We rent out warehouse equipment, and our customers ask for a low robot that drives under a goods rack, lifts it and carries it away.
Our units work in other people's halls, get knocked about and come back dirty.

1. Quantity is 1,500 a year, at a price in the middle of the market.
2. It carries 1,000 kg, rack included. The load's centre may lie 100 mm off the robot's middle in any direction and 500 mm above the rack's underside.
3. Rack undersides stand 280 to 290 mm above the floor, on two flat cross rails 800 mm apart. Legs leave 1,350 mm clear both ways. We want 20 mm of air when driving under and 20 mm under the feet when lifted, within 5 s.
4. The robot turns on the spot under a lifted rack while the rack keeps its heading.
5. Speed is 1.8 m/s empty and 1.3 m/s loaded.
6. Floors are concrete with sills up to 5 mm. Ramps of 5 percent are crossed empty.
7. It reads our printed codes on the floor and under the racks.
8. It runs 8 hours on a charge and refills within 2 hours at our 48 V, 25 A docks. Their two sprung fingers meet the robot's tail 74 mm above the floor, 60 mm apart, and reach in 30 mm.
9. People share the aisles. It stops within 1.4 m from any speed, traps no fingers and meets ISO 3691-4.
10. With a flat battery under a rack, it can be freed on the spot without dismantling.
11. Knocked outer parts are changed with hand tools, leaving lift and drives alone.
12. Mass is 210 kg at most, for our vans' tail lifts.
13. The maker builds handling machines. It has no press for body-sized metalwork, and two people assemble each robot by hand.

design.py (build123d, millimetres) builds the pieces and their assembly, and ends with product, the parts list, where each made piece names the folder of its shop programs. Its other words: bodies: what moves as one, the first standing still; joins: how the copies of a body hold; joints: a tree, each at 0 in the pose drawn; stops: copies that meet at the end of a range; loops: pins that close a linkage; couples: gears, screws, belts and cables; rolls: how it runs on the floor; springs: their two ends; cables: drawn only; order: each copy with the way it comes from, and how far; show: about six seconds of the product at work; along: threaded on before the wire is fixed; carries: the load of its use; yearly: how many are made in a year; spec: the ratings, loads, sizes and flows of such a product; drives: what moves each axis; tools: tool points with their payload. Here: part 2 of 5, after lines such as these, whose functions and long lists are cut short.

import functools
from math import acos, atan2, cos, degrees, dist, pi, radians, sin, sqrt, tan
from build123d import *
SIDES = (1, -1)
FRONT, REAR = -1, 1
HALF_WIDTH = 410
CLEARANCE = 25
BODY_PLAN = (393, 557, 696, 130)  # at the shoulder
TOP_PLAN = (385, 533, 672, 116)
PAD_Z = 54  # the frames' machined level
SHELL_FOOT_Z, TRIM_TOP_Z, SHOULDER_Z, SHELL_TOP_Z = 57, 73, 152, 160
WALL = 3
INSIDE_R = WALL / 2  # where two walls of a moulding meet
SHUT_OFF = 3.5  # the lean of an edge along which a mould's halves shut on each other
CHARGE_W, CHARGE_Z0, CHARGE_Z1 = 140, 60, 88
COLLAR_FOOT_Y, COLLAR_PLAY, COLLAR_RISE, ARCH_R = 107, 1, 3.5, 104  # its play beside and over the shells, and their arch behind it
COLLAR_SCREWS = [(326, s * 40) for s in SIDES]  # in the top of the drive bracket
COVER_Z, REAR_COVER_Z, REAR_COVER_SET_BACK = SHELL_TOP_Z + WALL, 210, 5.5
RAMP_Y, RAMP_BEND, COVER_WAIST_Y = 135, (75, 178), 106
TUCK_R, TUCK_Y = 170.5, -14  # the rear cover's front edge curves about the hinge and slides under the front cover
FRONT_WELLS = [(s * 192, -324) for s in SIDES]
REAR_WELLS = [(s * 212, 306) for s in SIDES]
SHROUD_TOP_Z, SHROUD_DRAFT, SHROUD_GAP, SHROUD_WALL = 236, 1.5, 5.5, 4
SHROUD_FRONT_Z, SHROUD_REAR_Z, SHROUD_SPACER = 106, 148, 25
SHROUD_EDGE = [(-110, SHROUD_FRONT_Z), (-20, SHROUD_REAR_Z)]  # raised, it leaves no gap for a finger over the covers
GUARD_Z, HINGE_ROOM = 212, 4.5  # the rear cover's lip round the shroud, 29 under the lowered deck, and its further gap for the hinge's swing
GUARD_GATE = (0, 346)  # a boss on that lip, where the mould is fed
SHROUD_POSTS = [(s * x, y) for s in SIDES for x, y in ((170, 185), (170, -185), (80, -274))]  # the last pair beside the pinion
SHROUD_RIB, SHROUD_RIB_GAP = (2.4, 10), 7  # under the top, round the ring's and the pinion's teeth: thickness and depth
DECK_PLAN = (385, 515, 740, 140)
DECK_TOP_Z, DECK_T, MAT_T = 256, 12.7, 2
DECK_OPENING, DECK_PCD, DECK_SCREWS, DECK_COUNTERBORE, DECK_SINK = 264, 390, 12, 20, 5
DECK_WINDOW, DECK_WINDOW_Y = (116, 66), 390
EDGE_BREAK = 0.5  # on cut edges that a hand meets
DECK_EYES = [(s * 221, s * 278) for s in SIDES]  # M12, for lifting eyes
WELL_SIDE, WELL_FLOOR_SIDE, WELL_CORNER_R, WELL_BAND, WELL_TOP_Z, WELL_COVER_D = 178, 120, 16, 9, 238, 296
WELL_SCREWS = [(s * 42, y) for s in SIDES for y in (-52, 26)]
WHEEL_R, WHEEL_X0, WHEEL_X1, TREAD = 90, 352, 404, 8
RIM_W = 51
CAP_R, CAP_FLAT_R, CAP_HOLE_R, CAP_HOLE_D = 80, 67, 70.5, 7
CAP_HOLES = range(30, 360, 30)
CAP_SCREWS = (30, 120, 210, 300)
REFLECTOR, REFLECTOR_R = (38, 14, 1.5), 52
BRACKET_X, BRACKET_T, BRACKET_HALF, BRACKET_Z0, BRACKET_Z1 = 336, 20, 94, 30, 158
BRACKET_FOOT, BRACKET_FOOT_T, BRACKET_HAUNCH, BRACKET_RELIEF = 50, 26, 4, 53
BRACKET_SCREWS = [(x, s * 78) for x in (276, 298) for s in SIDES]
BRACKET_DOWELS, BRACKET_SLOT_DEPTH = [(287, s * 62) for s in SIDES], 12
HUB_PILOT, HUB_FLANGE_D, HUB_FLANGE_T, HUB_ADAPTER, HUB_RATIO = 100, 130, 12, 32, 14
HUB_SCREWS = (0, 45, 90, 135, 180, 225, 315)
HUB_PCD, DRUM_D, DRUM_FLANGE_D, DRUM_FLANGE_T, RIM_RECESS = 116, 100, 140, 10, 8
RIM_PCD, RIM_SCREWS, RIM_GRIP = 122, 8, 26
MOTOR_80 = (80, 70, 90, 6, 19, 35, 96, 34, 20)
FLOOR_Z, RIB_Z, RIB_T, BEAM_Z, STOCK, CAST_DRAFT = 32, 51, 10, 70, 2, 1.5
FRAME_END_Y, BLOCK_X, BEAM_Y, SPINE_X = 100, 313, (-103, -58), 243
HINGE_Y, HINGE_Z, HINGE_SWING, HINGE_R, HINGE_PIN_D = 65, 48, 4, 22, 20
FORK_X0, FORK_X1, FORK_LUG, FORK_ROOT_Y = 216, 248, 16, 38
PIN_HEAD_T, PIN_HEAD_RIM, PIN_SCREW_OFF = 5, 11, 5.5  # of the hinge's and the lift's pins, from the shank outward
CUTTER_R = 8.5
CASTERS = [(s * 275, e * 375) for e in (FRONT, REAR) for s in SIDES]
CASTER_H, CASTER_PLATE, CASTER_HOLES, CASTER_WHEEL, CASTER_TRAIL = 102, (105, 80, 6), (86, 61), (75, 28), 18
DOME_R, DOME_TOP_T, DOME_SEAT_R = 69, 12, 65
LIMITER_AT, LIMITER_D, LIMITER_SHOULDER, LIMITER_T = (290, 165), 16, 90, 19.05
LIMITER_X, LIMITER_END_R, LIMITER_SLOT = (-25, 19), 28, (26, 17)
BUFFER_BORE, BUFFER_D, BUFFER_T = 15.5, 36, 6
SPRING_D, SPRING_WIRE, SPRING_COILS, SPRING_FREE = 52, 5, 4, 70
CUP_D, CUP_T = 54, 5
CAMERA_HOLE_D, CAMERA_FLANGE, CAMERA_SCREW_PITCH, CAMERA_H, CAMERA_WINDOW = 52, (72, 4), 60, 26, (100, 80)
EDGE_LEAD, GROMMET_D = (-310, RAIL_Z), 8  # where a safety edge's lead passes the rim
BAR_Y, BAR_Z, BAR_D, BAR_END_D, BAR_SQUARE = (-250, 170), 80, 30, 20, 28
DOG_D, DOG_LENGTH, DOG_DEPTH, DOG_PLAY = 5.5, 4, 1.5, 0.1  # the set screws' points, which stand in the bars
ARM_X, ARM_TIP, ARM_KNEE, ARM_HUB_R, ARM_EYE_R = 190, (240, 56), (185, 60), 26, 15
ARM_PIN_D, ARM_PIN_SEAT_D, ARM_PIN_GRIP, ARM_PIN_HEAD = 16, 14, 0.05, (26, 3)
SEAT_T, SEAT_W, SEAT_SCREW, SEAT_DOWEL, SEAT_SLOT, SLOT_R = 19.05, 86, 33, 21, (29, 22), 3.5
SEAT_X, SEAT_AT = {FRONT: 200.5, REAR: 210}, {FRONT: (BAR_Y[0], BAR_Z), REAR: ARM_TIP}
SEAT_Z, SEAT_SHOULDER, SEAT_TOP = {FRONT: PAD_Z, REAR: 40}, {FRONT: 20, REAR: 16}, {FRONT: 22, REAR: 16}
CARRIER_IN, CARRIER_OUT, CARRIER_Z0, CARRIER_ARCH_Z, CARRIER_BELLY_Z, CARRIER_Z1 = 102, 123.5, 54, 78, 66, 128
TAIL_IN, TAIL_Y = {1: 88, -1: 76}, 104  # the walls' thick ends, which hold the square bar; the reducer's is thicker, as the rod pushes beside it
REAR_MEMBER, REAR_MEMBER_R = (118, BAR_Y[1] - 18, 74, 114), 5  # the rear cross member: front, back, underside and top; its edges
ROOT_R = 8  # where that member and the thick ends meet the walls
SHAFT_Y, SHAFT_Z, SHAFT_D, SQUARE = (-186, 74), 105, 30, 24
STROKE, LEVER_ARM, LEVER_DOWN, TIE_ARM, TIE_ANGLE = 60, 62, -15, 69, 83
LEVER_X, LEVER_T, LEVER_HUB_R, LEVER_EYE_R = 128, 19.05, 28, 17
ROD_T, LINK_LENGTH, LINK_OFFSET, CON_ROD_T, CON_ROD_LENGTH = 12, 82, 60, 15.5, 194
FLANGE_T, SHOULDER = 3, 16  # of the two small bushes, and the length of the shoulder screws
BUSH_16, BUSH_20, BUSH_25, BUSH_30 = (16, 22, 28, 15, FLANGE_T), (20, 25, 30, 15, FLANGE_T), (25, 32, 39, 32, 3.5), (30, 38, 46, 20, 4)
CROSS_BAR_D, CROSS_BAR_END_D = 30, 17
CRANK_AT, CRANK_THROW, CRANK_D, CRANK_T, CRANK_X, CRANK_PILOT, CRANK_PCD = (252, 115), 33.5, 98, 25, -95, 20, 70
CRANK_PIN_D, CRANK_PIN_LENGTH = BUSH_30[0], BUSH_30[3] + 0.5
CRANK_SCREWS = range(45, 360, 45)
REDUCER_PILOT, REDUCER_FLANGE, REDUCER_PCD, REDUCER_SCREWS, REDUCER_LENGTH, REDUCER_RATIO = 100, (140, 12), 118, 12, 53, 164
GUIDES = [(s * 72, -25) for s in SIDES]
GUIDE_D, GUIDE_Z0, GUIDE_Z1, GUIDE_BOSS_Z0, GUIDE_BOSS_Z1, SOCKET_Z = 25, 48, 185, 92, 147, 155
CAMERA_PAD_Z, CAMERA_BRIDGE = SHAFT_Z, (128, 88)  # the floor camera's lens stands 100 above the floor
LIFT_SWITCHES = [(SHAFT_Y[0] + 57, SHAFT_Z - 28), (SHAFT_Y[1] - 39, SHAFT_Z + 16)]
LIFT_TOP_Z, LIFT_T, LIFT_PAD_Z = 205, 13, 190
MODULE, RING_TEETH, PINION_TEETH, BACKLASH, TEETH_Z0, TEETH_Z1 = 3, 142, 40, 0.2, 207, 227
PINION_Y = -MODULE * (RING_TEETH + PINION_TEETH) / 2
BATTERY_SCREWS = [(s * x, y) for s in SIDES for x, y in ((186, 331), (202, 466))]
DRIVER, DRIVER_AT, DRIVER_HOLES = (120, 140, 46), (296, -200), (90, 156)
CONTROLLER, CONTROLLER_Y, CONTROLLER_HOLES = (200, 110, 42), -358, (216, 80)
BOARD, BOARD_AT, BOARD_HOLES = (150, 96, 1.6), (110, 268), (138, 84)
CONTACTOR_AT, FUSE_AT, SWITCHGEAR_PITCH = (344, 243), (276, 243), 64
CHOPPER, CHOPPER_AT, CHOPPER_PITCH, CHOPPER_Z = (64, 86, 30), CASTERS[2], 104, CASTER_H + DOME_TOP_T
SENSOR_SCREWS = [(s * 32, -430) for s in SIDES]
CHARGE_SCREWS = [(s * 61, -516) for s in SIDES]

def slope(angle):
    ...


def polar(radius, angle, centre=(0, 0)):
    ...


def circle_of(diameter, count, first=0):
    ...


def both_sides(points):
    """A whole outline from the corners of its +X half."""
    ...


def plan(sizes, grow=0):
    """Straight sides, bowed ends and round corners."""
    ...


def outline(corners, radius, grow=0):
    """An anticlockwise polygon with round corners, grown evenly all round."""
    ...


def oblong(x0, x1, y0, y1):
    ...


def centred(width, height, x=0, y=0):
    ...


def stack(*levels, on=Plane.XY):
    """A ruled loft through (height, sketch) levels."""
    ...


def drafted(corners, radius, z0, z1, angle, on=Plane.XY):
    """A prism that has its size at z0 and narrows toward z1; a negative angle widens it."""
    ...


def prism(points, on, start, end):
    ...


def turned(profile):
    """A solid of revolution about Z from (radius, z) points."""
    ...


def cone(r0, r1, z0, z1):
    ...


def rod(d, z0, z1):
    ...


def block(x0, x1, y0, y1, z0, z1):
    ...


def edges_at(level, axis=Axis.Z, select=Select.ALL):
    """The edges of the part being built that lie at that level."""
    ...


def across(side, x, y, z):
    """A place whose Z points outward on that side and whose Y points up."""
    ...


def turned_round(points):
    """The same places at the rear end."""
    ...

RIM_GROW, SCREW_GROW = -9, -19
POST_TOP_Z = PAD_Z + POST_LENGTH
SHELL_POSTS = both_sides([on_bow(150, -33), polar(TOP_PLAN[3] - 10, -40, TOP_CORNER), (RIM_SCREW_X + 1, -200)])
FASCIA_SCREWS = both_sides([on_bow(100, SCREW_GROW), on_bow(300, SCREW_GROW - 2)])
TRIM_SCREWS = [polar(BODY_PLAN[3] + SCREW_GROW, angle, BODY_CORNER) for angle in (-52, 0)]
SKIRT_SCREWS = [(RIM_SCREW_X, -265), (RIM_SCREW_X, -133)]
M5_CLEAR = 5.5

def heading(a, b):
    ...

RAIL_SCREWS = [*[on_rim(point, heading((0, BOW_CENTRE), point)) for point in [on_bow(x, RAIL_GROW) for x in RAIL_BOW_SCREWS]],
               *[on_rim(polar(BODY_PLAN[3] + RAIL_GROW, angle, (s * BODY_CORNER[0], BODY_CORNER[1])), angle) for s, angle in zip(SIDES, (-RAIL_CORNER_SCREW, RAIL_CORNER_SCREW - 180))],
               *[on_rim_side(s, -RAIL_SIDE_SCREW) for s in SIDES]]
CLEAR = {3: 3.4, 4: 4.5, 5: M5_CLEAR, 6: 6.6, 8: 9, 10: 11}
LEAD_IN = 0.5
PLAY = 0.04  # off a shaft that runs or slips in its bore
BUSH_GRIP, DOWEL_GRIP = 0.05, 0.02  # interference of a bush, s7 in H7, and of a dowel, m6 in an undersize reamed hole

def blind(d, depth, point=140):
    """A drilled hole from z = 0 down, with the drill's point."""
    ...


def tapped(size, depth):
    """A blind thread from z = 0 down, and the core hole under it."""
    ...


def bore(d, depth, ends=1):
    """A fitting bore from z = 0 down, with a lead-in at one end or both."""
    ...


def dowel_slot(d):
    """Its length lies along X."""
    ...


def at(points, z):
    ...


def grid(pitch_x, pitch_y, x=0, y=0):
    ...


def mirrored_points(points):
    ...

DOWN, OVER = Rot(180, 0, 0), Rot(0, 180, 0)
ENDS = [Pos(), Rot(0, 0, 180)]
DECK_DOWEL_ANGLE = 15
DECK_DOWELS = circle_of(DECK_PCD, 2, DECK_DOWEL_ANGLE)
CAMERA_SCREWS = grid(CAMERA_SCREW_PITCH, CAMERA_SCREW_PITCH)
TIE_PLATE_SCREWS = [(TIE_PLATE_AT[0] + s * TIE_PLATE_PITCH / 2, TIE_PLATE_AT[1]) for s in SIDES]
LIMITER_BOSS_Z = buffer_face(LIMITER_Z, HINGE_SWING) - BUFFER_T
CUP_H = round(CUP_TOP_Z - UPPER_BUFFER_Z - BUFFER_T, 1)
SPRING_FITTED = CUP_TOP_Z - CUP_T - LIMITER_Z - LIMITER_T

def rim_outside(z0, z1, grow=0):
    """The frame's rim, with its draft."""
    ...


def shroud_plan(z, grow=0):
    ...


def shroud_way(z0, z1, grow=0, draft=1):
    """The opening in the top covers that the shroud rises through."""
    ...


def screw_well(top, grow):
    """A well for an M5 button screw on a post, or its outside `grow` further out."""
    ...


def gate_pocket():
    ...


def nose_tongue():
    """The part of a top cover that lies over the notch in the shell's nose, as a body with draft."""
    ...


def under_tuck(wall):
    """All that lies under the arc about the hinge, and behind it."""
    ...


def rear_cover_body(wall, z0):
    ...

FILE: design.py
def before_tuck():
    """All that lies before the rear cover's front edge."""
    return prism([*[(TUCK_Y + (z - WHEEL_R - ARCH_R) * slope(SHUT_OFF), z) for z in (90, 230)], (-600, 230), (-600, 90)], Plane.YZ, -450, 450)


def wheel_arch(reach):
    return rod(2 * ARCH_R, -reach, reach).moved(across(1, 0, 0, WHEEL_R))


@functools.cache
def make_rear_cover():
    with BuildPart() as brim:
        add(stack((SHELL_TOP_Z, plan(TOP_PLAN)), (COVER_Z, plan(TOP_PLAN, -0.1))))
        add(nose_tongue().moved(ENDS[1]))
        add(block(-450, 450, COVER_WAIST_Y, 600, SHELL_TOP_Z, COVER_Z), mode=Mode.INTERSECT)
    with BuildPart() as lip:
        add(shroud_way(REAR_COVER_Z - 1, GUARD_Z, HINGE_ROOM + WALL, draft=-1))
        add(under_tuck(0.2), mode=Mode.INTERSECT)
    with BuildPart() as cover:
        add(rear_cover_body(0, SHELL_TOP_Z))
        add(brim.part)
        fillet(edges_at(COVER_Z, select=Select.NEW), INSIDE_R)
        add(rear_cover_body(WALL, SHELL_TOP_Z - 5), mode=Mode.SUBTRACT)
        add(lip.part)
        with Locations(GUARD_GATE):
            add(cone(3.3, 3, REAR_COVER_Z - 1, GUARD_Z))
        add(before_tuck(), mode=Mode.SUBTRACT)
        add(gate_pocket().moved(ENDS[1]), mode=Mode.SUBTRACT)
        add(wheel_arch(HALF_WIDTH), mode=Mode.SUBTRACT)
        add(shroud_way(190, GUARD_Z + 1, HINGE_ROOM), mode=Mode.SUBTRACT)
        with Locations(*REAR_WELLS):
            add(screw_well(REAR_COVER_Z - 1, 2.2))
            add(screw_well(REAR_COVER_Z + 1, 0), mode=Mode.SUBTRACT)
            add(cone(M5_CLEAR / 2, M5_CLEAR / 2 + 0.2, POST_TOP_Z - 1, COVER_Z), mode=Mode.SUBTRACT)
    return cover.part


def shroud_body(wall, z0):
    top, edge = SHROUD_TOP_Z - wall, 3 - wall / 2
    return stack((z0, shroud_plan(z0, -wall)), (top - edge, shroud_plan(top - edge, -wall)), (top, shroud_plan(top, -wall - edge)))


def under_shroud():
    """All that lies under the shroud's lower edge, with its notch over the lift's motor."""
    (y, z), half = CRANK_AT, MOTOR_80[0] / 2
    with BuildPart() as room:
        add(prism([(-500, 40), (500, 40), (500, SHROUD_REAR_Z), *reversed(SHROUD_EDGE), (-500, SHROUD_FRONT_Z)], Plane.YZ, -400, 400))
        add(prism([(y + dy, z + half + 2 - drop) for dy, drop in both_sides([(half + 14, 20), (half + 2, 0)])], Plane.YZ, -400, -CARRIER_OUT))
    return room.part


@functools.cache
def make_shroud():
    """Its top stands 5 over the pinion."""
    (thick, depth), roof = SHROUD_RIB, SHROUD_TOP_Z - SHROUD_WALL
    with BuildPart() as rib_round_teeth:
        for root, tip, low, mode in ((thick, thick - 0.2, roof - depth, Mode.ADD), (0, 0.2, roof - depth - 1, Mode.SUBTRACT)):
            for y, teeth in ((0, RING_TEETH), (PINION_Y, PINION_TEETH)):
                r = MODULE * (teeth / 2 + 1) + SHROUD_RIB_GAP
                with Locations((0, y)):
                    add(cone(r + tip, r + root, low, roof + 1), mode=mode)
    with BuildPart() as shroud:
        add(shroud_body(0, SHROUD_FRONT_Z - 5))
        add(shroud_body(SHROUD_WALL, SHROUD_FRONT_Z - 10), mode=Mode.SUBTRACT)
        add(rib_round_teeth.part)
        add(under_shroud(), mode=Mode.SUBTRACT)
        add(cone(DECK_PCD / 2 + 14, DECK_PCD / 2 + 14.2, SHROUD_TOP_Z - 6, SHROUD_TOP_Z + 1), mode=Mode.SUBTRACT)
        with Locations(*SHROUD_POSTS):
            add(cone(5, 5.2, LIFT_TOP_Z + SHROUD_SPACER, SHROUD_TOP_Z - 1))
            add(cone(M5_CLEAR / 2, M5_CLEAR / 2 + 0.2, LIFT_TOP_Z + SHROUD_SPACER - 1, SHROUD_TOP_Z + 1), mode=Mode.SUBTRACT)
    return shroud.part


def camera_well(grow):
    """An upright band and a funnel under it, or their outside `grow` further out."""
    floor, mouth = centred(WELL_FLOOR_SIDE, WELL_FLOOR_SIDE), centred(WELL_SIDE, WELL_SIDE)
    return stack((LIFT_TOP_Z + WALL - grow, outline(floor, WELL_CORNER_R, grow / 3)), (WELL_TOP_Z - WELL_BAND - grow / 2, outline(mouth, WELL_CORNER_R, grow - WELL_BAND * slope(3))),
                 (WELL_TOP_Z - grow / 2, outline(mouth, WELL_CORNER_R, grow)))


@functools.cache
def make_camera_cover():
    radius = WELL_COVER_D / 2
    with BuildPart() as cover:
        add(turned([(0, WELL_TOP_Z - WALL), (radius - WALL - 0.3, WELL_TOP_Z - WALL, INSIDE_R), (radius - WALL + 0.2, WELL_TOP_Z - 14), (radius, WELL_TOP_Z - 14), (radius - 0.4, WELL_TOP_Z), (0, WELL_TOP_Z)]))
        add(camera_well(WALL))
        fillet(edges_at(WELL_TOP_Z - WALL, select=Select.NEW), INSIDE_R)
        add(camera_well(0), mode=Mode.SUBTRACT)
        add(cone(26, 26.3, LIFT_TOP_Z - 1, LIFT_TOP_Z + 6), mode=Mode.SUBTRACT)
        with Locations(*WELL_SCREWS):
            add(cone(M5_CLEAR / 2, M5_CLEAR / 2 + 0.2, LIFT_TOP_Z - 1, LIFT_TOP_Z + 6), mode=Mode.SUBTRACT)
    return cover.part


# ---------------------------------------------------------------- deck and wheels

def deck_face():
    with BuildSketch() as face:
        add(plan(DECK_PLAN))
        Circle(DECK_OPENING / 2, mode=Mode.SUBTRACT)
        with Locations((0, DECK_WINDOW_Y)):
            RectangleRounded(*DECK_WINDOW, 5, mode=Mode.SUBTRACT)
    return face.sketch


def deck_slot():  # under the mat
    return dowel_slot(8).moved(Pos(DECK_DOWELS[1]) * Rot(0, 0, DECK_DOWEL_ANGLE))


@functools.cache
def make_deck():
    with BuildPart() as deck:
        extrude(deck_face(), amount=DECK_T)
        chamfer(edges().group_by(Axis.Z)[0], EDGE_BREAK)
        with Locations(*[(x, y, DECK_T) for x, y in circle_of(DECK_PCD, DECK_SCREWS)]):
            Hole(CLEAR[10] / 2)
            add(bore(DECK_COUNTERBORE, DECK_SINK), mode=Mode.SUBTRACT)
        with Locations(*[(x, y, DECK_T) for x, y in DECK_EYES]):
            CounterSinkHole(6, 6 + EDGE_BREAK, counter_sink_angle=90)
        with Locations((*DECK_DOWELS[0], DECK_T)):
            Hole(4)
        extrude(deck_slot(), amount=DECK_T, mode=Mode.SUBTRACT)
    return deck.part


@functools.cache
def make_deck_mat():
    with BuildPart() as mat:
        with BuildSketch():
            add(deck_face())
            with Locations(*circle_of(DECK_PCD, DECK_SCREWS), *DECK_EYES):
                Circle(DECK_COUNTERBORE / 2 + 0.5, mode=Mode.SUBTRACT)
        extrude(amount=MAT_T)
    return mat.part


@functools.cache
def make_tyre():
    """Z is the axle; z = 0 is the wheel's inner face."""
    width, seat = WHEEL_X1 - WHEEL_X0, WHEEL_R - TREAD
    with BuildPart() as tyre:
        with BuildSketch(Plane.XZ):
            with BuildLine():
                Polyline((WHEEL_R - 0.6, width - 4), (WHEEL_R - 3, width - 1.5), (seat + 2, width), (seat, width), (seat, 0), (seat + 2, 0), (WHEEL_R - 3, 1.5), (WHEEL_R - 0.6, 4))
                ThreePointArc((WHEEL_R - 0.6, 4), (WHEEL_R, width / 2), (WHEEL_R - 0.6, width - 4))
            make_face()
        revolve(axis=Axis.Z)
    return tyre.part


def cap_body(wall):
    """z = 0 is the rim's outer face."""
    height = HALF_WIDTH - WHEEL_X0 - RIM_W
    return turned([(0, -wall), (CAP_R - wall + wall * slope(3), -wall), (CAP_R - wall - 0.15, 3 - wall * 0.8), (CAP_FLAT_R - wall * 0.2, height - wall), (0, height - wall)])


@functools.cache
def make_wheel_cap():
    height = HALF_WIDTH - WHEEL_X0 - RIM_W
    length, width, depth = REFLECTOR
    with BuildPart() as cap:
        add(cap_body(0))
        add(cap_body(2.8), mode=Mode.SUBTRACT)
        with Locations(*[polar(CAP_HOLE_R, angle) for angle in CAP_HOLES]):
            add(cone(4.9, 5, 0, 4.3))
            add(cone(CAP_HOLE_D / 2 - 0.15, CAP_HOLE_D / 2 + 0.1, 2, height + 1), mode=Mode.SUBTRACT)
        with Locations(*[polar(CAP_HOLE_R, angle) for angle in CAP_SCREWS]):
            add(cone(1.7, 1.75, -1, 3), mode=Mode.SUBTRACT)
        add(drafted(centred(length, width + 4, REFLECTOR_R - 2), 6, height - 2, height - depth - 2.4, 10))
        add(drafted(centred(length + 0.3, width + 0.3, REFLECTOR_R), 4, height - depth, height + 1, -2), mode=Mode.SUBTRACT)
    return cap.part


@functools.cache
def make_reflector():
    with BuildPart() as reflector:
        with BuildSketch():
            RectangleRounded(*REFLECTOR[:2], 4)
        extrude(amount=REFLECTOR[2])
    return reflector.part


# ---------------------------------------------------------------- frames, sand cast and machined

FOOT = 2.5  # the fillet at the root of ribs and bosses
RIM_FOOT = 7  # the rim's root is wider: it feeds the bosses along it
M5_BOSS_R, M6_BOSS_R = 5.5, 6  # slim enough for the floor to feed them
SEAT_SCREWS = {end: [(s * (SEAT_X[end] + SEAT_T / 2), y + e * SEAT_SCREW) for s in SIDES for e in SIDES] for end, (y, _) in SEAT_AT.items()}
SEAT_DOWELS = {end: [(s * (SEAT_X[end] + SEAT_T / 2), y + s * SEAT_DOWEL) for s in SIDES] for end, (y, _) in SEAT_AT.items()}
COVER_SCREWS = [*SHELL_POSTS, *FASCIA_SCREWS, *mirrored_points(TRIM_SCREWS), *mirrored_points(SKIRT_SCREWS)]
DRIVER_SCREWS = mirrored_points(grid(*DRIVER_HOLES, *DRIVER_AT))
CONTROLLER_SCREWS = grid(*CONTROLLER_HOLES, 0, CONTROLLER_Y)
BOARD_SCREWS = grid(*BOARD_HOLES, *BOARD_AT)
SWITCHGEAR_SCREWS = [(x, y + e * SWITCHGEAR_PITCH / 2) for x, y in (CONTACTOR_AT, FUSE_AT) for e in SIDES]
CHOPPER_SCREWS = [(CHOPPER_AT[0], CHOPPER_AT[1] + e * CHOPPER_PITCH / 2) for e in SIDES]
# bosses: (places, thread, its depth, radius, height)
BOSSES = {
    FRONT: [([*COVER_SCREWS, *FRONT_WELLS, *DRIVER_SCREWS, *CONTROLLER_SCREWS, *SENSOR_SCREWS], 5, 12, M5_BOSS_R, PAD_Z), (TIE_PLATE_SCREWS, 4, 10, 5, RIB_Z)],
    REAR: [([*turned_round(COVER_SCREWS), *REAR_WELLS, *SWITCHGEAR_SCREWS], 5, 12, M5_BOSS_R, PAD_Z), (turned_round(CHARGE_SCREWS), 5, 16, M5_BOSS_R, CHARGE_Z0),
           (BATTERY_SCREWS, 6, 14, M6_BOSS_R, PAD_Z), (BOARD_SCREWS, 3, 8, 4, PAD_Z), (mirrored_points([LIMITER_AT]), 12, 21, BUFFER_D / 2, LIMITER_BOSS_Z)],
}
# pads on the +X side: (x0, x1, y0, y1) as cast, the same of the cut that faces them, and their level
FOOT_X, BLOCK_END_Y = BRACKET_X - BRACKET_T - BRACKET_FOOT, BRACKET_HALF + 1
SEAT_SPANS = {end: (SEAT_X[end] - 1, SEAT_X[end] + SEAT_T + 1, y - SEAT_W / 2, y + SEAT_W / 2) for end, (y, _) in SEAT_AT.items()}


def grown(span, x0, x1, y):
    return span[0] - x0, span[1] + x1, span[2] - y, span[3] + y


PADS = {
    FRONT: [(SEAT_SPANS[FRONT], grown(SEAT_SPANS[FRONT], 3, 3, 3), PAD_Z),
            ((FOOT_X - 32, BLOCK_X + 4, BEAM_Y[0], 2 - BRACKET_RELIEF), (FOOT_X - 9, BLOCK_X + 12, -BLOCK_END_Y, 10 - BRACKET_RELIEF), PAD_Z),
            ((FOOT_X, BLOCK_X + 4, BRACKET_RELIEF - 2, FRAME_END_Y), (FOOT_X - 1.5, BLOCK_X + 12, BRACKET_RELIEF - 12, BLOCK_END_Y + 10), PAD_Z)],
    REAR: [(grown(SEAT_SPANS[REAR], -1.5, 10, 0), grown(SEAT_SPANS[REAR], 3, 4, 10), SEAT_Z[REAR])],
}
CAMERA_PAD = CAMERA_FLANGE[0] + 6
SEAT_RIB_X = SEAT_X[FRONT] + SEAT_T / 2
BOW_RIBS = (60, -455)  # where two ribs cross
DRIVER_RIB_Y = DRIVER_AT[1] - DRIVER_HOLES[1] / 2  # this rib feeds the drivers' front bosses
# ribs: (from, to, top, thickness); those that don't cross the middle stand on both sides
RIBS = {
    # both beams run at full depth into the brackets' pads, so that the wheels' moment crosses the frame unnotched
    FRONT: [((1 - BLOCK_X, BEAM_Y[0]), (BLOCK_X - 1, BEAM_Y[0]), BEAM_Z, 13), ((10 - FOOT_X, BEAM_Y[1]), (FOOT_X - 10, BEAM_Y[1]), BEAM_Z, 12), ((250, -105), (400, -105), RIB_Z, 14),
            ((SEAT_RIB_X, BEAM_Y[1]), (SEAT_RIB_X, -331), RIB_Z, 11), ((208, BEAM_Y[1]), (208, 48), 46, 14), ((256, BEAM_Y[1]), (256, 56), 46, 12), ((290, BEAM_Y[1]), (290, 56), 44, 12),
            ((SEAT_RIB_X, DRIVER_RIB_Y), (380, DRIVER_RIB_Y), RIB_Z, RIB_T), ((-205, -250), (205, -250), RIB_Z + 1, 14),
            ((-260, BOW_RIBS[1]), (260, BOW_RIBS[1]), RIB_Z, RIB_T), ((-215, -327), (215, -327), RIB_Z, RIB_T),
            ((BOW_RIBS[0], BEAM_Y[0]), (BOW_RIBS[0], -545), RIB_Z, RIB_T), ((110, 34), (205, 34), 46, 12), ((116, BEAM_Y[1]), (116, 95), 46, 12), ((-120, 86), (120, 86), 46, 12),
            ((265, 48), (265, 88), RIB_Z + 2, 12)],
    # a deep spine on each side runs from the hinge past the seat to the caster
    REAR: [((-400, FRAME_END_Y + 2), (400, FRAME_END_Y + 2), RIB_Z - 2, 16), ((SPINE_X, FRAME_END_Y + 10), (SPINE_X, 316), BEAM_Z, 14),
           ((SPINE_X, LIMITER_AT[1]), (390, LIMITER_AT[1]), RIB_Z, 12), ((LIMITER_AT[0], FRAME_END_Y), (LIMITER_AT[0], LIMITER_AT[1]), RIB_Z, RIB_T),
           ((-SPINE_X, 140), (SPINE_X, 140), 42, 12), ((-215, 332), (215, 332), RIB_Z, RIB_T), ((0, FRAME_END_Y), (0, 332), RIB_Z - 3, 12),
           ((234, 430), (202, 468), RIB_Z, RIB_T), ((202, 464), (202, 512), RIB_Z, RIB_T)],  # from the dome past the battery's boss to the rim
}
HINGE_BORE_DEPTH = FORK_X1 - FORK_X0 + 2 * FORK_LUG + 1
TONGUE_X = (FORK_X0 + FLANGE_T + 0.2, FORK_X1 - FLANGE_T - 0.2)
FRAME_EDGE = {
    FRONT: [(450, -620), (450, -FRAME_END_Y), (BLOCK_X, -FRAME_END_Y), (BLOCK_X, BLOCK_END_Y), (FORK_X1 - STOCK - 0.5, BLOCK_END_Y),
            (FORK_X1 - STOCK - 0.5, FORK_ROOT_Y), (FORK_X0 + STOCK + 0.5, FORK_ROOT_Y), (FORK_X0 + STOCK + 0.5, HINGE_Y + HINGE_R + 1),
            (FORK_X0 - FORK_LUG - STOCK - 0.5, HINGE_Y + HINGE_R + 1), (FORK_X0 - FORK_LUG - STOCK - 0.5, 36), (118, 36), (118, 88)],
    REAR: [(TONGUE_X[0] - STOCK - 0.4, FRAME_END_Y), (TONGUE_X[0] - STOCK - 0.4, HINGE_Y - HINGE_R), (TONGUE_X[1] + STOCK + 0.4, HINGE_Y - HINGE_R),
           (TONGUE_X[1] + STOCK + 0.4, FRAME_END_Y), (450, FRAME_END_Y), (450, 620)],
}
# cutter paths beside the hinge's lugs: (x0, x1, y0, y1) on the +X side, right through
HINGE_CUTS = {
    FRONT: [(FORK_X0, FORK_X1, FORK_ROOT_Y - 1.5, 110), (FORK_X0 - FORK_LUG - 2 * CUTTER_R - 1, FORK_X0 - FORK_LUG, 33, 110)],
    REAR: [(TONGUE_X[0] - 2 * CUTTER_R - 1, TONGUE_X[0], 20, FRAME_END_Y + 2), (TONGUE_X[1], TONGUE_X[1] + 2 * CUTTER_R + 1, 20, FRAME_END_Y + 2)],
}


def keeper_radius(pin_d):
    return pin_d / 2 + PIN_SCREW_OFF


def rib(a, b, top, thickness):
    half, taper = thickness / 2, (top - FLOOR_Z) * slope(CAST_DRAFT)
    root = half + taper / 2
    section = both_sides([(root + FOOT + 1, FLOOR_Z - 1), (root, FLOOR_Z + FOOT), (root - taper, top - 1.5), (root - taper - 1.5, top)])
    way = Vector(b[0] - a[0], b[1] - a[1])
    length, ends = way.length, (top - FLOOR_Z) * slope(3)
    with BuildPart() as body:
        add(prism(section, Plane((*a, 0), x_dir=(-way.Y, way.X, 0), z_dir=way), 0, length))
        add(prism([(0, FLOOR_Z - 2), (length, FLOOR_Z - 2), (length - ends, top + 1), (ends, top + 1)], Plane((*a, 0), x_dir=way, z_dir=(way.Y, -way.X, 0)), -30, 30), mode=Mode.INTERSECT)
    return body.part


def boss(radius, top):
    root = radius + (top - FLOOR_Z) * slope(CAST_DRAFT)
    return turned([(0, FLOOR_Z - 1), (root + FOOT + 1, FLOOR_Z - 1), (root, FLOOR_Z + FOOT), (radius, top), (0, top)])


def pad(corners, top):
    taper = (top - FLOOR_Z) * slope(CAST_DRAFT)
    return stack((FLOOR_Z - 1, outline(corners, 4, taper + FOOT + 1)), (FLOOR_Z + FOOT, outline(corners, 4, taper)), (top, outline(corners, 4)))


def hinge_lug(x0, x1, y0, y1):
    """A lug with a round top about the hinge, cast with draft on its cheeks."""
    top, taper = HINGE_Z + HINGE_R, 1.2
    with BuildPart() as lug:
        with BuildSketch(Plane.YZ.offset(x0 - 2)):
            Polygon((y0 - 1.5, CLEARANCE), (y1 + 1.5, CLEARANCE), (y1, top), (y0, top), align=None)
            fillet(vertices().group_by(Axis.Y)[-1], HINGE_R - 4)
        extrude(amount=x1 - x0 + 4)
        add(prism([(x0 - taper, CLEARANCE), (x1 + taper, CLEARANCE), (x1, top + 1), (x0, top + 1)], Plane.XZ, -y1 - 5, -y0 + 5), mode=Mode.INTERSECT)
    return lug.part


def dome_hollow(z0):
    roof = CASTER_H - STOCK
    return turned([(0, z0), (DOME_R + (CLEARANCE - z0) * slope(1), z0), (DOME_R - (roof - CLEARANCE) * slope(1), roof - 2), (DOME_R - 3, roof), (0, roof)])


def casters_of(end):
    return [(x, y) for x, y in CASTERS if y * end > 0]


def caster_screws(end):
    return [place for x, y in casters_of(end) for place in grid(*CASTER_HOLES, x, y)]

@functools.cache
def frame_lump(end):
    """A frame as it is cast, before the casters' domes are hollowed."""
    dome_top, wall = CASTER_H + DOME_TOP_T, 6.5
    with BuildPart() as half:
        for a, b, top, thickness in RIBS[end]:
            if a[0] > 0:
                add(rib(a, b, top, thickness))
        for span, _, level in PADS[end]:
            add(pad(oblong(*span), level + STOCK))
        if end == FRONT:
            for x0, x1 in ((FORK_X0 - FORK_LUG - STOCK - 2, FORK_X0 + STOCK + 2), (FORK_X1 - STOCK - 2, FORK_X1 + FORK_LUG - 1)):
                add(hinge_lug(x0, x1, HINGE_Y - HINGE_R + 1, HINGE_Y + HINGE_R))
        else:
            add(hinge_lug(TONGUE_X[0] - 1.1, TONGUE_X[1] + 1.1, HINGE_Y - HINGE_R - 1, FRAME_END_Y + 22))
        mirror(about=Plane.YZ)
    with BuildPart() as frame:
        add(block(-450, 450, -620, 620, CLEARANCE, RIB_Z))
        add(stack(*[(z, plan(BODY_PLAN, RIM_GROW - RIB_T - inset)) for z, inset in ((FLOOR_Z, RIM_FOOT), (FLOOR_Z + FOOT, 0.8), (RIB_Z + 1, 0.3))]), mode=Mode.SUBTRACT)
        add(half.part)
        for a, b, top, thickness in RIBS[end]:
            if a[0] <= 0:
                add(rib(a, b, top, thickness))
        for places, _, _, radius, top in BOSSES[end]:
            with Locations(*places):
                add(boss(radius, top + STOCK))
        with Locations(*casters_of(end)):
            add(turned([(0, FLOOR_Z - 1), (DOME_R + wall + FOOT + 1, FLOOR_Z - 1), (DOME_R + wall, FLOOR_Z + FOOT), (DOME_R + wall - 1.4, dome_top - 5), (DOME_R - 1, dome_top), (0, dome_top)]))
        if end == FRONT:
            add(drafted(centred(*CAMERA_WINDOW), 12, CLEARANCE - 1, FLOOR_Z + 1, -3), mode=Mode.SUBTRACT)
        add(rim_outside(CLEARANCE, dome_top + 1), mode=Mode.INTERSECT)
        add(drafted(both_sides(FRAME_EDGE[end]), 4, CLEARANCE, dome_top + 1, 1), mode=Mode.INTERSECT)
    return frame.part


def frame_casting(end):
    with BuildPart() as casting:
        add(frame_lump(end))
        with Locations(*casters_of(end)):
            add(dome_hollow(CLEARANCE - 1), mode=Mode.SUBTRACT)
    return casting.part


def machined_frame(end):
    with BuildPart() as frame:
        add(frame_casting(end))
        for places, size, depth, radius, top in BOSSES[end]:
            with Locations(*at(places, top)):
                add(rod(2 * radius + 1, 0, STOCK + 1), mode=Mode.SUBTRACT)
                add(tapped(size, depth), mode=Mode.SUBTRACT)
        for s in SIDES:
            for _, (x0, x1, y0, y1), level in PADS[end]:
                extrude(Pos(0, 0, level) * outline(oblong(s * x0, s * x1, y0, y1), CUTTER_R), amount=30, dir=(0, 0, 1), mode=Mode.SUBTRACT)
            for x0, x1, y0, y1 in HINGE_CUTS[end]:
                extrude(outline(oblong(s * x0, s * x1, y0, y1), CUTTER_R), amount=100, dir=(0, 0, 1), mode=Mode.SUBTRACT)
            with Locations(across(s, FORK_X0 - FORK_LUG, HINGE_Y, HINGE_Z) * DOWN):
                if end == FRONT:
                    add(bore(HINGE_PIN_D, HINGE_BORE_DEPTH), mode=Mode.SUBTRACT)
                    add(blind(HINGE_PIN_D - 0.5, HINGE_BORE_DEPTH, point=118), mode=Mode.SUBTRACT)
                    with Locations((0, -keeper_radius(HINGE_PIN_D))):
                        add(tapped(5, 10), mode=Mode.SUBTRACT)
            if end == REAR:
                with Locations(across(s, TONGUE_X[1], HINGE_Y, HINGE_Z)):
                    add(bore(BUSH_20[1], TONGUE_X[1] - TONGUE_X[0], 2), mode=Mode.SUBTRACT)
        with Locations(*at(SEAT_SCREWS[end], SEAT_Z[end])):
            add(tapped(8, 18), mode=Mode.SUBTRACT)
        with Locations(*at(SEAT_DOWELS[end], SEAT_Z[end])):
            add(blind(6 - DOWEL_GRIP, 11), mode=Mode.SUBTRACT)
        with Locations(*[ENDS[end == REAR] * place for place in RAIL_SCREWS]):
            add(rod(4, -RIB_T - 3, 1), mode=Mode.SUBTRACT)
        with Locations(*casters_of(end)):
            add(rod(2 * DOME_SEAT_R, CASTER_H - STOCK - 1, CASTER_H), mode=Mode.SUBTRACT)
        with Locations(*caster_screws(end)):
            add(rod(8, CASTER_H - 1, CASTER_H + DOME_TOP_T + 1), mode=Mode.SUBTRACT)
        with Locations(across(1, BODY_PLAN[0] + RIM_GROW, EDGE_LEAD[0] * -end, EDGE_LEAD[1])):
            add(rod(GROMMET_D, -RIB_T - 4, 1), mode=Mode.SUBTRACT)
        if end == FRONT:
            with Locations(*at(mirrored_points(BRACKET_SCREWS), PAD_Z)):
                add(tapped(10, 21), mode=Mode.SUBTRACT)
            with Locations(*at(mirrored_points(BRACKET_DOWELS), PAD_Z)):
                add(blind(6 - DOWEL_GRIP, 11), mode=Mode.SUBTRACT)
        else:
            with Locations(*CHOPPER_SCREWS):
                add(rod(5, CASTER_H - 1, CHOPPER_Z + 1), mode=Mode.SUBTRACT)
            with Locations(*[place * DOWN for place in at(SEAT_SCREWS[end], CLEARANCE)]):
                add(bore(8, 2), mode=Mode.SUBTRACT)
    return frame.part


@functools.cache
def make_front_frame():
    return machined_frame(FRONT)


@functools.cache
def make_rear_frame():
    return machined_frame(REAR)


HINGE_PIN_LENGTH = FORK_X1 - FORK_X0 + 2 * FORK_LUG - 1


def headed_pin(d, length):
    """The head's bearing face is z = 0; an M5 screw through it keeps the pin from turning and creeping out."""
    r, head = (d - PLAY) / 2, d / 2 + PIN_HEAD_RIM
    with BuildPart() as pin:
        add(turned([(0, -PIN_HEAD_T), (head - LEAD_IN, -PIN_HEAD_T), (head, LEAD_IN - PIN_HEAD_T), (head, 0), (r, 0), (r, length - 1.5), (r - 1, length), (0, length)]))
        with Locations((0, keeper_radius(d))):
            add(rod(M5_CLEAR, -PIN_HEAD_T - 1, 1), mode=Mode.SUBTRACT)
    return pin.part


@functools.cache
def make_hinge_pin():
    return headed_pin(HINGE_PIN_D, HINGE_PIN_LENGTH)


def arm(a, ra, b, rb):
    """Two round ends and the tangents between them."""
    way, spread = heading(a, b), degrees(acos((ra - rb) / dist(a, b)))
    ends = [polar(r, way + s * spread, centre) for centre, r, s in ((a, ra, -1), (b, rb, -1), (b, rb, 1), (a, ra, 1))]
    with BuildSketch() as sketch:
        with BuildLine():
            Line(ends[0], ends[1])
            ThreePointArc(ends[1], polar(rb, way, b), ends[2])
            Line(ends[2], ends[3])
            ThreePointArc(ends[3], polar(-ra, way, a), ends[0])
        make_face()
    return sketch.sketch


LIMITER_SCREWS = [(x, y) for x, y in BRACKET_SCREWS if y > 0]
LIMITER_HOLES = [(x - LIMITER_AT[0], y - LIMITER_AT[1]) for x, y in LIMITER_SCREWS]


def limiter_outline():
    """The post's axis is the origin; the heel covers the whole of the bracket's foot."""
    with BuildSketch() as sketch:
        add(outline(oblong(*LIMITER_X, BRACKET_RELIEF - LIMITER_AT[1], 0), 5))
        Circle(LIMITER_END_R)
        fillet([v for v in vertices() if -LIMITER_END_R < v.Y < -6], 10)
        SlotOverall(*LIMITER_SLOT, rotation=90, mode=Mode.SUBTRACT)
    return sketch.sketch


@functools.cache
def make_limiter_plate():
    """At either stop a buffer brings up to 4.7 kN on it with the full load, which is 12 kN on each screw."""
    with BuildPart() as plate:
        with BuildSketch():
            add(limiter_outline())
            with Locations(*LIMITER_HOLES):
                Circle(CLEAR[10] / 2, mode=Mode.SUBTRACT)
        extrude(amount=LIMITER_T)
    return plate.part


@functools.cache
def make_limiter_spring():
    with BuildPart() as spring:
        with BuildSketch():
            Circle(SPRING_D / 2)
            Circle(SPRING_D / 2 - SPRING_WIRE, mode=Mode.SUBTRACT)
        extrude(amount=SPRING_FITTED)
    return spring.part


@functools.cache
def make_spring_cup():
    """The face under the screw's head is z = 0; the sleeve bears on the upper buffer."""
    hole, sleeve, rim = LIMITER_D / 2 + 0.25, BUFFER_D / 2, CUP_D / 2
    return turned([(hole, 0), (rim - LEAD_IN, 0), (rim, LEAD_IN), (rim, CUP_T), (sleeve, CUP_T), (sleeve, CUP_H - LEAD_IN), (sleeve - LEAD_IN, CUP_H), (hole, CUP_H)])


# ---------------------------------------------------------------- drive units

BRACKET_FOOT_Y = PAD_Z - WHEEL_R  # in the bracket, whose origin is the wheel's axis on its outer face


def bracket_section():
    """The extruded section, as (up, outward)."""
    low, high, foot, inner = BRACKET_Z0 - WHEEL_R, BRACKET_Z1 - WHEEL_R, BRACKET_FOOT_Y + BRACKET_FOOT_T, -BRACKET_T - BRACKET_FOOT
    return [(low, 0), (low, -BRACKET_T), (BRACKET_FOOT_Y - 2, -BRACKET_T), (BRACKET_FOOT_Y, -BRACKET_T - 2), (BRACKET_FOOT_Y, inner), (foot, inner),
            (foot, -BRACKET_T - BRACKET_HAUNCH), (foot + BRACKET_HAUNCH, -BRACKET_T), (high, -BRACKET_T), (high, 0)]


def bracket_foot_places(points):
    return [(y, BRACKET_FOOT_Y + BRACKET_FOOT_T, x - BRACKET_X) for x, y in points]


BRACKET_TOP_PLACES = [(y, BRACKET_Z1 - WHEEL_R, x - BRACKET_X) for x, y in COLLAR_SCREWS]


def bracket_slot():
    """In the underside of the foot."""
    return dowel_slot(6).moved(Pos(bracket_foot_places(BRACKET_DOWELS)[1]) * Rot(-90, 0, 0) * Pos(0, 0, -BRACKET_FOOT_T))


@functools.cache
def make_drive_bracket():
    with BuildPart() as bracket:
        add(prism(bracket_section(), Plane.YZ, -BRACKET_HALF, BRACKET_HALF))
        add(block(-BRACKET_RELIEF, BRACKET_RELIEF, -100, 0, -100, -BRACKET_T), mode=Mode.SUBTRACT)
        add(bore(HUB_PILOT, BRACKET_T + 1), mode=Mode.SUBTRACT)
        with Locations(*[polar(HUB_PCD / 2, angle) for angle in HUB_SCREWS]):
            add(rod(CLEAR[6], -BRACKET_T - 1, 1), mode=Mode.SUBTRACT)
        for points, d in ((BRACKET_SCREWS, CLEAR[10]), (BRACKET_DOWELS[:1], 6)):
            with Locations(*[Pos(place) * Rot(-90, 0, 0) for place in bracket_foot_places(points)]):
                add(rod(d, -BRACKET_FOOT_T - 1, 1), mode=Mode.SUBTRACT)
        extrude(bracket_slot(), amount=BRACKET_SLOT_DEPTH, mode=Mode.SUBTRACT)
        with Locations(*[Pos(place) * Rot(-90, 0, 0) for place in BRACKET_TOP_PLACES]):
            add(tapped(5, 12), mode=Mode.SUBTRACT)
    return bracket.part


RIM_R = WHEEL_R - TREAD
RIM_SCREW_PLACES = circle_of(RIM_PCD, RIM_SCREWS, 22.5)
CAP_SCREW_PLACES = [polar(CAP_HOLE_R, angle) for angle in CAP_SCREWS]


@functools.cache
def make_wheel_rim():
    seat, recess = DRUM_D / 2, DRUM_FLANGE_D / 2 + 1
    with BuildPart() as rim:
        add(turned([(recess, 0), (RIM_R, 0), (RIM_R, RIM_W), (seat + LEAD_IN, RIM_W), (seat, RIM_W - LEAD_IN), (seat, RIM_RECESS + 1), (seat + 1, RIM_RECESS), (recess, RIM_RECESS)]))
        with Locations(*at(RIM_SCREW_PLACES, RIM_W)):
            CounterBoreHole(CLEAR[6] / 2, 5.5, RIM_W - RIM_RECESS - RIM_GRIP)
        with Locations(*at(CAP_SCREW_PLACES, RIM_W)):
            add(tapped(3, 8), mode=Mode.SUBTRACT)
    return rim.part


# ---------------------------------------------------------------- carrier and lift linkage

REDUCER_SCREW_PLACES = circle_of(REDUCER_PCD, REDUCER_SCREWS, 15)
CRANK_SCREW_PLACES = [polar(CRANK_PCD / 2, angle) for angle in CRANK_SCREWS]
SET_SCREWS = [(s * (CARRIER_IN + CARRIER_OUT) / 2, y) for y in BAR_Y for s in SIDES]
CAMERA_SPOT = centred(CAMERA_PAD, CAMERA_BRIDGE[1] + 20)


def carrier_wall(side):
    """The outline of a side wall as (y, z); the right one has a lug for the lower switch and reaches back to carry the reducer."""
    front, rear, (y, z), r = BAR_Y[0] - 24, BAR_Y[1] + 28, CRANK_AT, REDUCER_FLANGE[0] / 2 + 3
    low = [(front - 1.5, SHAFT_Z), (front, CARRIER_Z0 + 3), (BAR_Y[0] + 24, CARRIER_Z0 + 3), (BAR_Y[0] + 45, CARRIER_ARCH_Z)]
    if side < 0:
        low += [(LIFT_SWITCHES[0][0] + dy, level) for dy, level in ((-22, CARRIER_ARCH_Z), (-10, CARRIER_BELLY_Z), (10, CARRIER_BELLY_Z), (22, CARRIER_ARCH_Z))]
    low += [(SHAFT_Y[1] - 70, CARRIER_ARCH_Z), (SHAFT_Y[1] - 30, CARRIER_BELLY_Z), (BAR_Y[1] - 40, CARRIER_BELLY_Z), (BAR_Y[1] - 18, CARRIER_Z0), (rear, CARRIER_Z0)]
    if side > 0:
        tail = [(rear + 1.5, SHAFT_Z), (rear + 0.8, CARRIER_Z1)]
    else:
        tail = [(y - r / 2, z - r), (y + r / 2, z - r), (y + r - 1, z - r / 2), (y + r, SHAFT_Z), (y + r - 1.5, z + r / 2), (y + r / 2, z + r), (y - r / 2, z + r), (y - r + 2, z + r / 2), (y - r + 1, CARRIER_Z1)]
    humps = [(at_y + dy, CARRIER_Z1 + dz) for at_y, reach in zip(reversed(SHAFT_Y), (48, 12)) for dy, dz in ((34, 0), (12, 7), (-reach, 7), (-reach - 22, 0))]
    return [*low, *tail, *humps, (front - 0.8, CARRIER_Z1)]


def double_draft(a, b, z0, z1):
    """A section that is widest, from a to b, on the carrier's parting."""
    up, down = (z1 - SHAFT_Z) * slope(1.1), (SHAFT_Z - z0) * slope(1.1)
    return [(a + down, z0), (b - down, z0), (b, SHAFT_Z), (b - up, z1), (a + up, z1), (a, SHAFT_Z)]


@functools.cache
def carrier_casting():
    walls = []
    for s, inside, start in [(s, *part) for s in SIDES for part in ((CARRIER_IN, -400), (TAIL_IN[s], TAIL_Y))]:
        with BuildPart() as wall:
            with BuildSketch(Plane.YZ):
                Polygon(*carrier_wall(s), align=None)
                fillet([v for v in vertices() if abs(v.Y - SHAFT_Z) > 1], 8)
            extrude(amount=150, both=True)
            add(prism([(s * x, z) for x, z in double_draft(inside, CARRIER_OUT + STOCK + 1, 30, 200)], Plane.XZ, -400, 400), mode=Mode.INTERSECT)
            add(prism(double_draft(start, 400, 30, 200), Plane.YZ, -200, 200), mode=Mode.INTERSECT)
        walls.append(wall.part)
    with BuildPart() as carrier:
        add(walls)
        fillet([e for e in edges() if abs(e.center().Y - TAIL_Y) < 1 and abs(abs(e.center().X) - CARRIER_IN) < 1], ROOT_R)
        # cross members; the rear one takes the rod's thrust across to the other wall
        add(prism(double_draft(BAR_Y[0] + 21, BAR_Y[0] + 35, 72, 114), Plane.YZ, -CARRIER_IN - 5, CARRIER_IN + 5))
        with BuildSketch(Plane.YZ):
            Polygon(*double_draft(*REAR_MEMBER), align=None)
            fillet([v for v in vertices() if abs(v.Y - SHAFT_Z) > 1], REAR_MEMBER_R)
        extrude(amount=CARRIER_IN + 5, both=True)
        fillet(edges(Select.NEW), ROOT_R)
        # the guides' bosses hang on the walls, and the camera's bridge between them
        for x, y in GUIDES:
            add(prism(double_draft(y - 14, y + 14, 94, 126), Plane.YZ, x, x / abs(x) * (CARRIER_IN + 5)))
        for level in (GUIDE_BOSS_Z0 + 1, CAMERA_PAD_Z + STOCK):
            add(drafted(centred(*CAMERA_BRIDGE), 10, SHAFT_Z, level, 2))
        add(turned([(0, 80), (CAMERA_HOLE_D / 2 + 0.6, 80), (CAMERA_HOLE_D / 2, SHAFT_Z), (CAMERA_HOLE_D / 2 + 0.2, 112), (0, 112)]), mode=Mode.SUBTRACT)
        with Locations(*GUIDES):
            add(turned([(0, GUIDE_BOSS_Z0), (23.6, GUIDE_BOSS_Z0), (24, SHAFT_Z), (23, GUIDE_BOSS_Z1 + STOCK), (0, GUIDE_BOSS_Z1 + STOCK)]))
    return carrier.part


@functools.cache
def make_carrier():
    wall, tail = CARRIER_OUT - CARRIER_IN, CARRIER_OUT - TAIL_IN[-1]
    with BuildPart() as carrier:
        add(carrier_casting())
        for s in SIDES:
            add(block(s * CARRIER_OUT, s * 150, -400, 400, 0, 250), mode=Mode.SUBTRACT)
            with Locations(*[across(s, CARRIER_OUT, y, SHAFT_Z) for y in SHAFT_Y]):
                add(bore(BUSH_30[1], wall + 0.5), mode=Mode.SUBTRACT)
            with Locations(across(s, CARRIER_OUT, BAR_Y[0], BAR_Z)):
                add(bore(BAR_D, wall + 0.5), mode=Mode.SUBTRACT)
        add(prism(centred(BAR_SQUARE, BAR_SQUARE, BAR_Y[1], BAR_Z), Plane.YZ, -150, 150), mode=Mode.SUBTRACT)
        extrude(Pos(0, 0, CAMERA_PAD_Z) * outline(CAMERA_SPOT, CUTTER_R), amount=STOCK + 1, dir=(0, 0, 1), mode=Mode.SUBTRACT)
        with Locations(*CAMERA_SCREWS):
            add(rod(4, GUIDE_BOSS_Z0, CAMERA_PAD_Z + 1), mode=Mode.SUBTRACT)
        with Locations(across(-1, CARRIER_OUT, *CRANK_AT)):
            add(bore(REDUCER_PILOT, tail + 1), mode=Mode.SUBTRACT)
            with Locations(*REDUCER_SCREW_PLACES):
                add(tapped(6, 20), mode=Mode.SUBTRACT)
        with Locations(*[across(-1, CARRIER_OUT, y, z) for y, z in LIFT_SWITCHES]):
            add(rod(8, -wall - 1, 1), mode=Mode.SUBTRACT)
        with Locations(*at(GUIDES, GUIDE_BOSS_Z1)):
            add(rod(50, 0, STOCK + 1), mode=Mode.SUBTRACT)
            add(bore(BUSH_25[1], GUIDE_BOSS_Z1 - GUIDE_BOSS_Z0 + 1), mode=Mode.SUBTRACT)
        with Locations(*SET_SCREWS):
            add(rod(8, BAR_Z, CARRIER_Z1 + 1), mode=Mode.SUBTRACT)
    return carrier.part


def stepped(steps):
    """A shaft that is alike at both ends, from (diameter, distance from the middle) steps, each with a lead-in."""
    half, start = [], 0
    for d, end in steps:
        half += [(d / 2, start), (d / 2, end - LEAD_IN), (d / 2 - LEAD_IN, end)]
        start = end
    half = [*half[1:], (0, start)]
    return turned([*[(r, -z) for r, z in reversed(half)], *half])


BAR_STEPS = [(BAR_D - PLAY, SEAT_X[FRONT] - FLANGE_T - 0.3), (BAR_END_D - PLAY, SEAT_X[FRONT] + SEAT_T + 0.45)]
CROSS_BAR_STEPS = [(CROSS_BAR_D - PLAY, LEVER_X - SHOULDER), (BUSH_20[0] - PLAY, LEVER_X), (CROSS_BAR_END_D - 0.02, LEVER_X + LEVER_T - 0.55)]
SHAFT_END, SQUARE_BAR_END, DOG_X = LEVER_X + LEVER_T - 0.55, ARM_X + LEVER_T - 0.55, SET_SCREWS[0][0]


@functools.cache
def make_carrier_bar():
    groove, half = BAR_STEPS[0][0] / 2 - DOG_DEPTH, (DOG_D + DOG_PLAY) / 2
    with BuildPart() as bar:
        add(stepped(BAR_STEPS))
        for end in (Pos(), DOWN):
            with Locations(end):
                add(turned(oblong(groove, BAR_D, DOG_X - half, DOG_X + half)), mode=Mode.SUBTRACT)
            with Locations(end * Pos(0, 0, BAR_STEPS[-1][1])):
                add(tapped(10, 21), mode=Mode.SUBTRACT)
    return bar.part


@functools.cache
def make_square_bar():
    """Y points up. It takes 190 N m from each trailing arm into the carrier's wall."""
    with BuildPart() as bar:
        for side, half in ((BAR_SQUARE, ARM_X), (SQUARE, SQUARE_BAR_END)):
            with BuildSketch():
                Rectangle(side - PLAY, side - PLAY)
            extrude(amount=half, both=True)
        with Locations(Pos(0, 0, SQUARE_BAR_END), DOWN * Pos(0, 0, SQUARE_BAR_END)):
            add(tapped(10, 21), mode=Mode.SUBTRACT)
        with Locations(*[Pos(0, (BAR_SQUARE - PLAY) / 2, s * DOG_X) * Rot(-90, 0, 0) for s in SIDES]):
            add(rod(DOG_D + DOG_PLAY, -DOG_DEPTH, 1), mode=Mode.SUBTRACT)
    return bar.part


ARM_EYE, ARM_BEND = ((y - BAR_Y[1], z - BAR_Z) for y, z in (ARM_TIP, ARM_KNEE))
ARM_PIN_LENGTH = SEAT_X[REAR] + SEAT_T + 0.5 - ARM_X - LEVER_T


def trailing_arm_outline():
    """Cranked, to pass under the lift's motor."""
    with BuildSketch() as sketch:
        Circle(ARM_HUB_R)
        add(arm(ARM_BEND, ARM_EYE_R + 2, ARM_EYE, ARM_EYE_R))
        fillet([v for v in vertices() if abs(Vector(v).length - ARM_HUB_R) < 0.01 and v.Y < -0.5], 8)
    return sketch.sketch


@functools.cache
def make_trailing_arm():
    with BuildPart() as part:
        extrude(trailing_arm_outline(), amount=LEVER_T, dir=(0, 0, 1))
        add(block(-SQUARE / 2, SQUARE / 2, -SQUARE / 2, SQUARE / 2, -1, LEVER_T + 1), mode=Mode.SUBTRACT)
        with Locations((*ARM_EYE, LEVER_T)):
            add(bore(ARM_PIN_SEAT_D, LEVER_T, 2), mode=Mode.SUBTRACT)
    return part.part


@functools.cache
def make_arm_pin():
    """Its shoulder bears on the arm at z = 0; the head keeps the slide block and the seat on it."""
    seat_r, r, head, top, tip = (ARM_PIN_SEAT_D + ARM_PIN_GRIP) / 2, (ARM_PIN_D - PLAY) / 2, ARM_PIN_HEAD[0] / 2, ARM_PIN_LENGTH + ARM_PIN_HEAD[1], 0.55 - LEVER_T
    return turned([(0, tip), (seat_r - LEAD_IN, tip), (seat_r, tip + LEAD_IN), (seat_r, 0), (r, 0), (r, ARM_PIN_LENGTH), (head, ARM_PIN_LENGTH), (head, top - LEAD_IN), (head - LEAD_IN, top), (0, top)])


@functools.cache
def make_cross_bar():
    with BuildPart() as bar:
        add(stepped(CROSS_BAR_STEPS))
        with Locations(Pos(0, 0, SHAFT_END), DOWN * Pos(0, 0, SHAFT_END)):
            add(tapped(8, 17), mode=Mode.SUBTRACT)
    return bar.part


@functools.cache
def make_lever_shaft():
    with BuildPart() as shaft:
        add(stepped([(SHAFT_D - PLAY, SHAFT_END)]))
        for end in (Pos(), DOWN):
            with Locations(*[end * Rot(0, 0, angle) for angle in range(0, 360, 90)]):
                add(block((SQUARE - PLAY) / 2, SHAFT_D, -SHAFT_D, SHAFT_D, LEVER_X, SHAFT_END + 1), mode=Mode.SUBTRACT)
            with Locations(end * Pos(0, 0, SHAFT_END)):
                add(tapped(10, 21), mode=Mode.SUBTRACT)
    return shaft.part


LEVER_EYES = [(LEVER_ARM, 0), polar(TIE_ARM, TIE_ANGLE)]


def lever_outline():
    with BuildSketch() as sketch:
        for eye in LEVER_EYES:
            add(arm((0, 0), LEVER_HUB_R, eye, LEVER_EYE_R))
        fillet(vertices().sort_by_distance(polar(LEVER_HUB_R + 2, TIE_ANGLE / 2))[0], 8)
    return sketch.sketch


def lever(for_cross_bar):
    with BuildPart() as part:
        extrude(lever_outline(), amount=LEVER_T, dir=(0, 0, 1))
        add(block(-SQUARE / 2, SQUARE / 2, -SQUARE / 2, SQUARE / 2, -1, LEVER_T + 1), mode=Mode.SUBTRACT)
        with Locations(*at(LEVER_EYES[:1] if for_cross_bar else LEVER_EYES, LEVER_T)):
            Hole(6)
        if for_cross_bar:
            with Locations(*at(LEVER_EYES[1:], LEVER_T)):
                add(bore(CROSS_BAR_END_D, LEVER_T), mode=Mode.SUBTRACT)
    return part.part


@functools.cache
def make_front_lever():
    return lever(for_cross_bar=False)


@functools.cache
def make_rear_lever():
    return lever(for_cross_bar=True)


# rods: length, width of the shank, thickness, and the bush in each eye
LINK = (LINK_LENGTH, 24, ROD_T, BUSH_16, BUSH_16)
TIE_ROD = (SHAFT_Y[1] - SHAFT_Y[0], 24, ROD_T, BUSH_16, BUSH_20)
CON_ROD = (CON_ROD_LENGTH, 28, CON_ROD_T, BUSH_30, BUSH_30)


def rod_outline(length, width, *bushes):
    with BuildSketch() as sketch:
        Rectangle(length, width, align=(Align.MIN, Align.CENTER))
        for x, bush in zip((0, length), bushes):
            with Locations((x, 0)):
                Circle(bush[1] / 2 + 7)
        fillet([v for v in vertices() if abs(abs(v.Y) - width / 2) < 0.01], 15)
    return sketch.sketch


def eye_rod(length, width, thickness, *bushes):
    with BuildPart() as part:
        extrude(rod_outline(length, width, *bushes), amount=thickness, dir=(0, 0, 1))
        for x, bush in zip((0, length), bushes):
            with Locations(Pos(x, 0, 0) * DOWN):
                add(bore(bush[1], thickness + 1), mode=Mode.SUBTRACT)
    return part.part


@functools.cache
def make_lift_link():
    return eye_rod(*LINK)


@functools.cache
def make_tie_rod():
    return eye_rod(*TIE_ROD)


@functools.cache
def make_connecting_rod():
    return eye_rod(*CON_ROD)


@functools.cache
def make_crank():
    """Disc and pin are one piece. While it lifts the rod pushes with up to 9.4 kN, or 10.3 kN with a friction of 0.12 in all bushes: 670 N m on the reducer's bearing and 370 N m of torque.
    With the deck up it stands at 7.2 kN, so the bearing takes a jolt of 1.6 g. At the crank's dead centres the deck is less than 1 beyond its stroke, so it can't overrun."""
    r, hole, pin, top = CRANK_D / 2, CRANK_PILOT / 2, (CRANK_PIN_D - PLAY) / 2, CRANK_T + CRANK_PIN_LENGTH
    with BuildPart() as crank:
        add(turned([(hole + LEAD_IN, 0), (r - LEAD_IN, 0), (r, LEAD_IN), (r, CRANK_T), (hole, CRANK_T), (hole, LEAD_IN)]))
        with Locations(*at(CRANK_SCREW_PLACES, CRANK_T)):
            CounterBoreHole(CLEAR[8] / 2, 7, 9)
        with Locations((CRANK_THROW, 0)):
            add(turned([(0, CRANK_T), (pin, CRANK_T), (pin, top - LEAD_IN), (pin - LEAD_IN, top), (0, top)]))
        with Locations((CRANK_THROW, 0, top)):
            add(tapped(10, 20), mode=Mode.SUBTRACT)
    return crank.part


def seat_outline(end, stock=0):
    """The axis that it bears is the origin; `stock` is left under the foot."""
    base, half, top = SEAT_Z[end] - SEAT_AT[end][1], SEAT_TOP[FRONT], SEAT_TOP[end]
    shoulder = base + SEAT_SHOULDER[end]
    with BuildSketch() as sketch:
        Polygon(*both_sides([(SEAT_W / 2, base - stock), (SEAT_W / 2, shoulder), (half, shoulder), (half, top)]), align=None)
        fillet(vertices().group_by(Axis.Y)[-1], top - 4)
        fillet([v for v in vertices() if abs(v.Y - shoulder) < 0.01], 2.5)
    return sketch.sketch


def seat(end):
    with BuildPart() as part:
        extrude(seat_outline(end), amount=SEAT_T, dir=(0, 0, 1))
        if end == REAR:
            with BuildSketch():
                RectangleRounded(*SEAT_SLOT, SLOT_R)
            extrude(amount=SEAT_T, mode=Mode.SUBTRACT)
        else:
            with Locations(DOWN):
                add(bore(BUSH_20[1], SEAT_T + 1), mode=Mode.SUBTRACT)
        with Locations(*[(s * SEAT_SCREW, 0, SEAT_T / 2) for s in SIDES]):
            Cylinder(CLEAR[8] / 2, 80, rotation=(90, 0, 0), mode=Mode.SUBTRACT)
        with Locations(Pos(SEAT_DOWEL, SEAT_Z[end] - SEAT_AT[end][1], SEAT_T / 2) * Rot(90, 0, 0)):
            add(blind(6, 11), mode=Mode.SUBTRACT)
    return part.part


@functools.cache
def make_pivot_seat():
    return seat(FRONT)


@functools.cache
def make_sliding_seat():
    return seat(REAR)
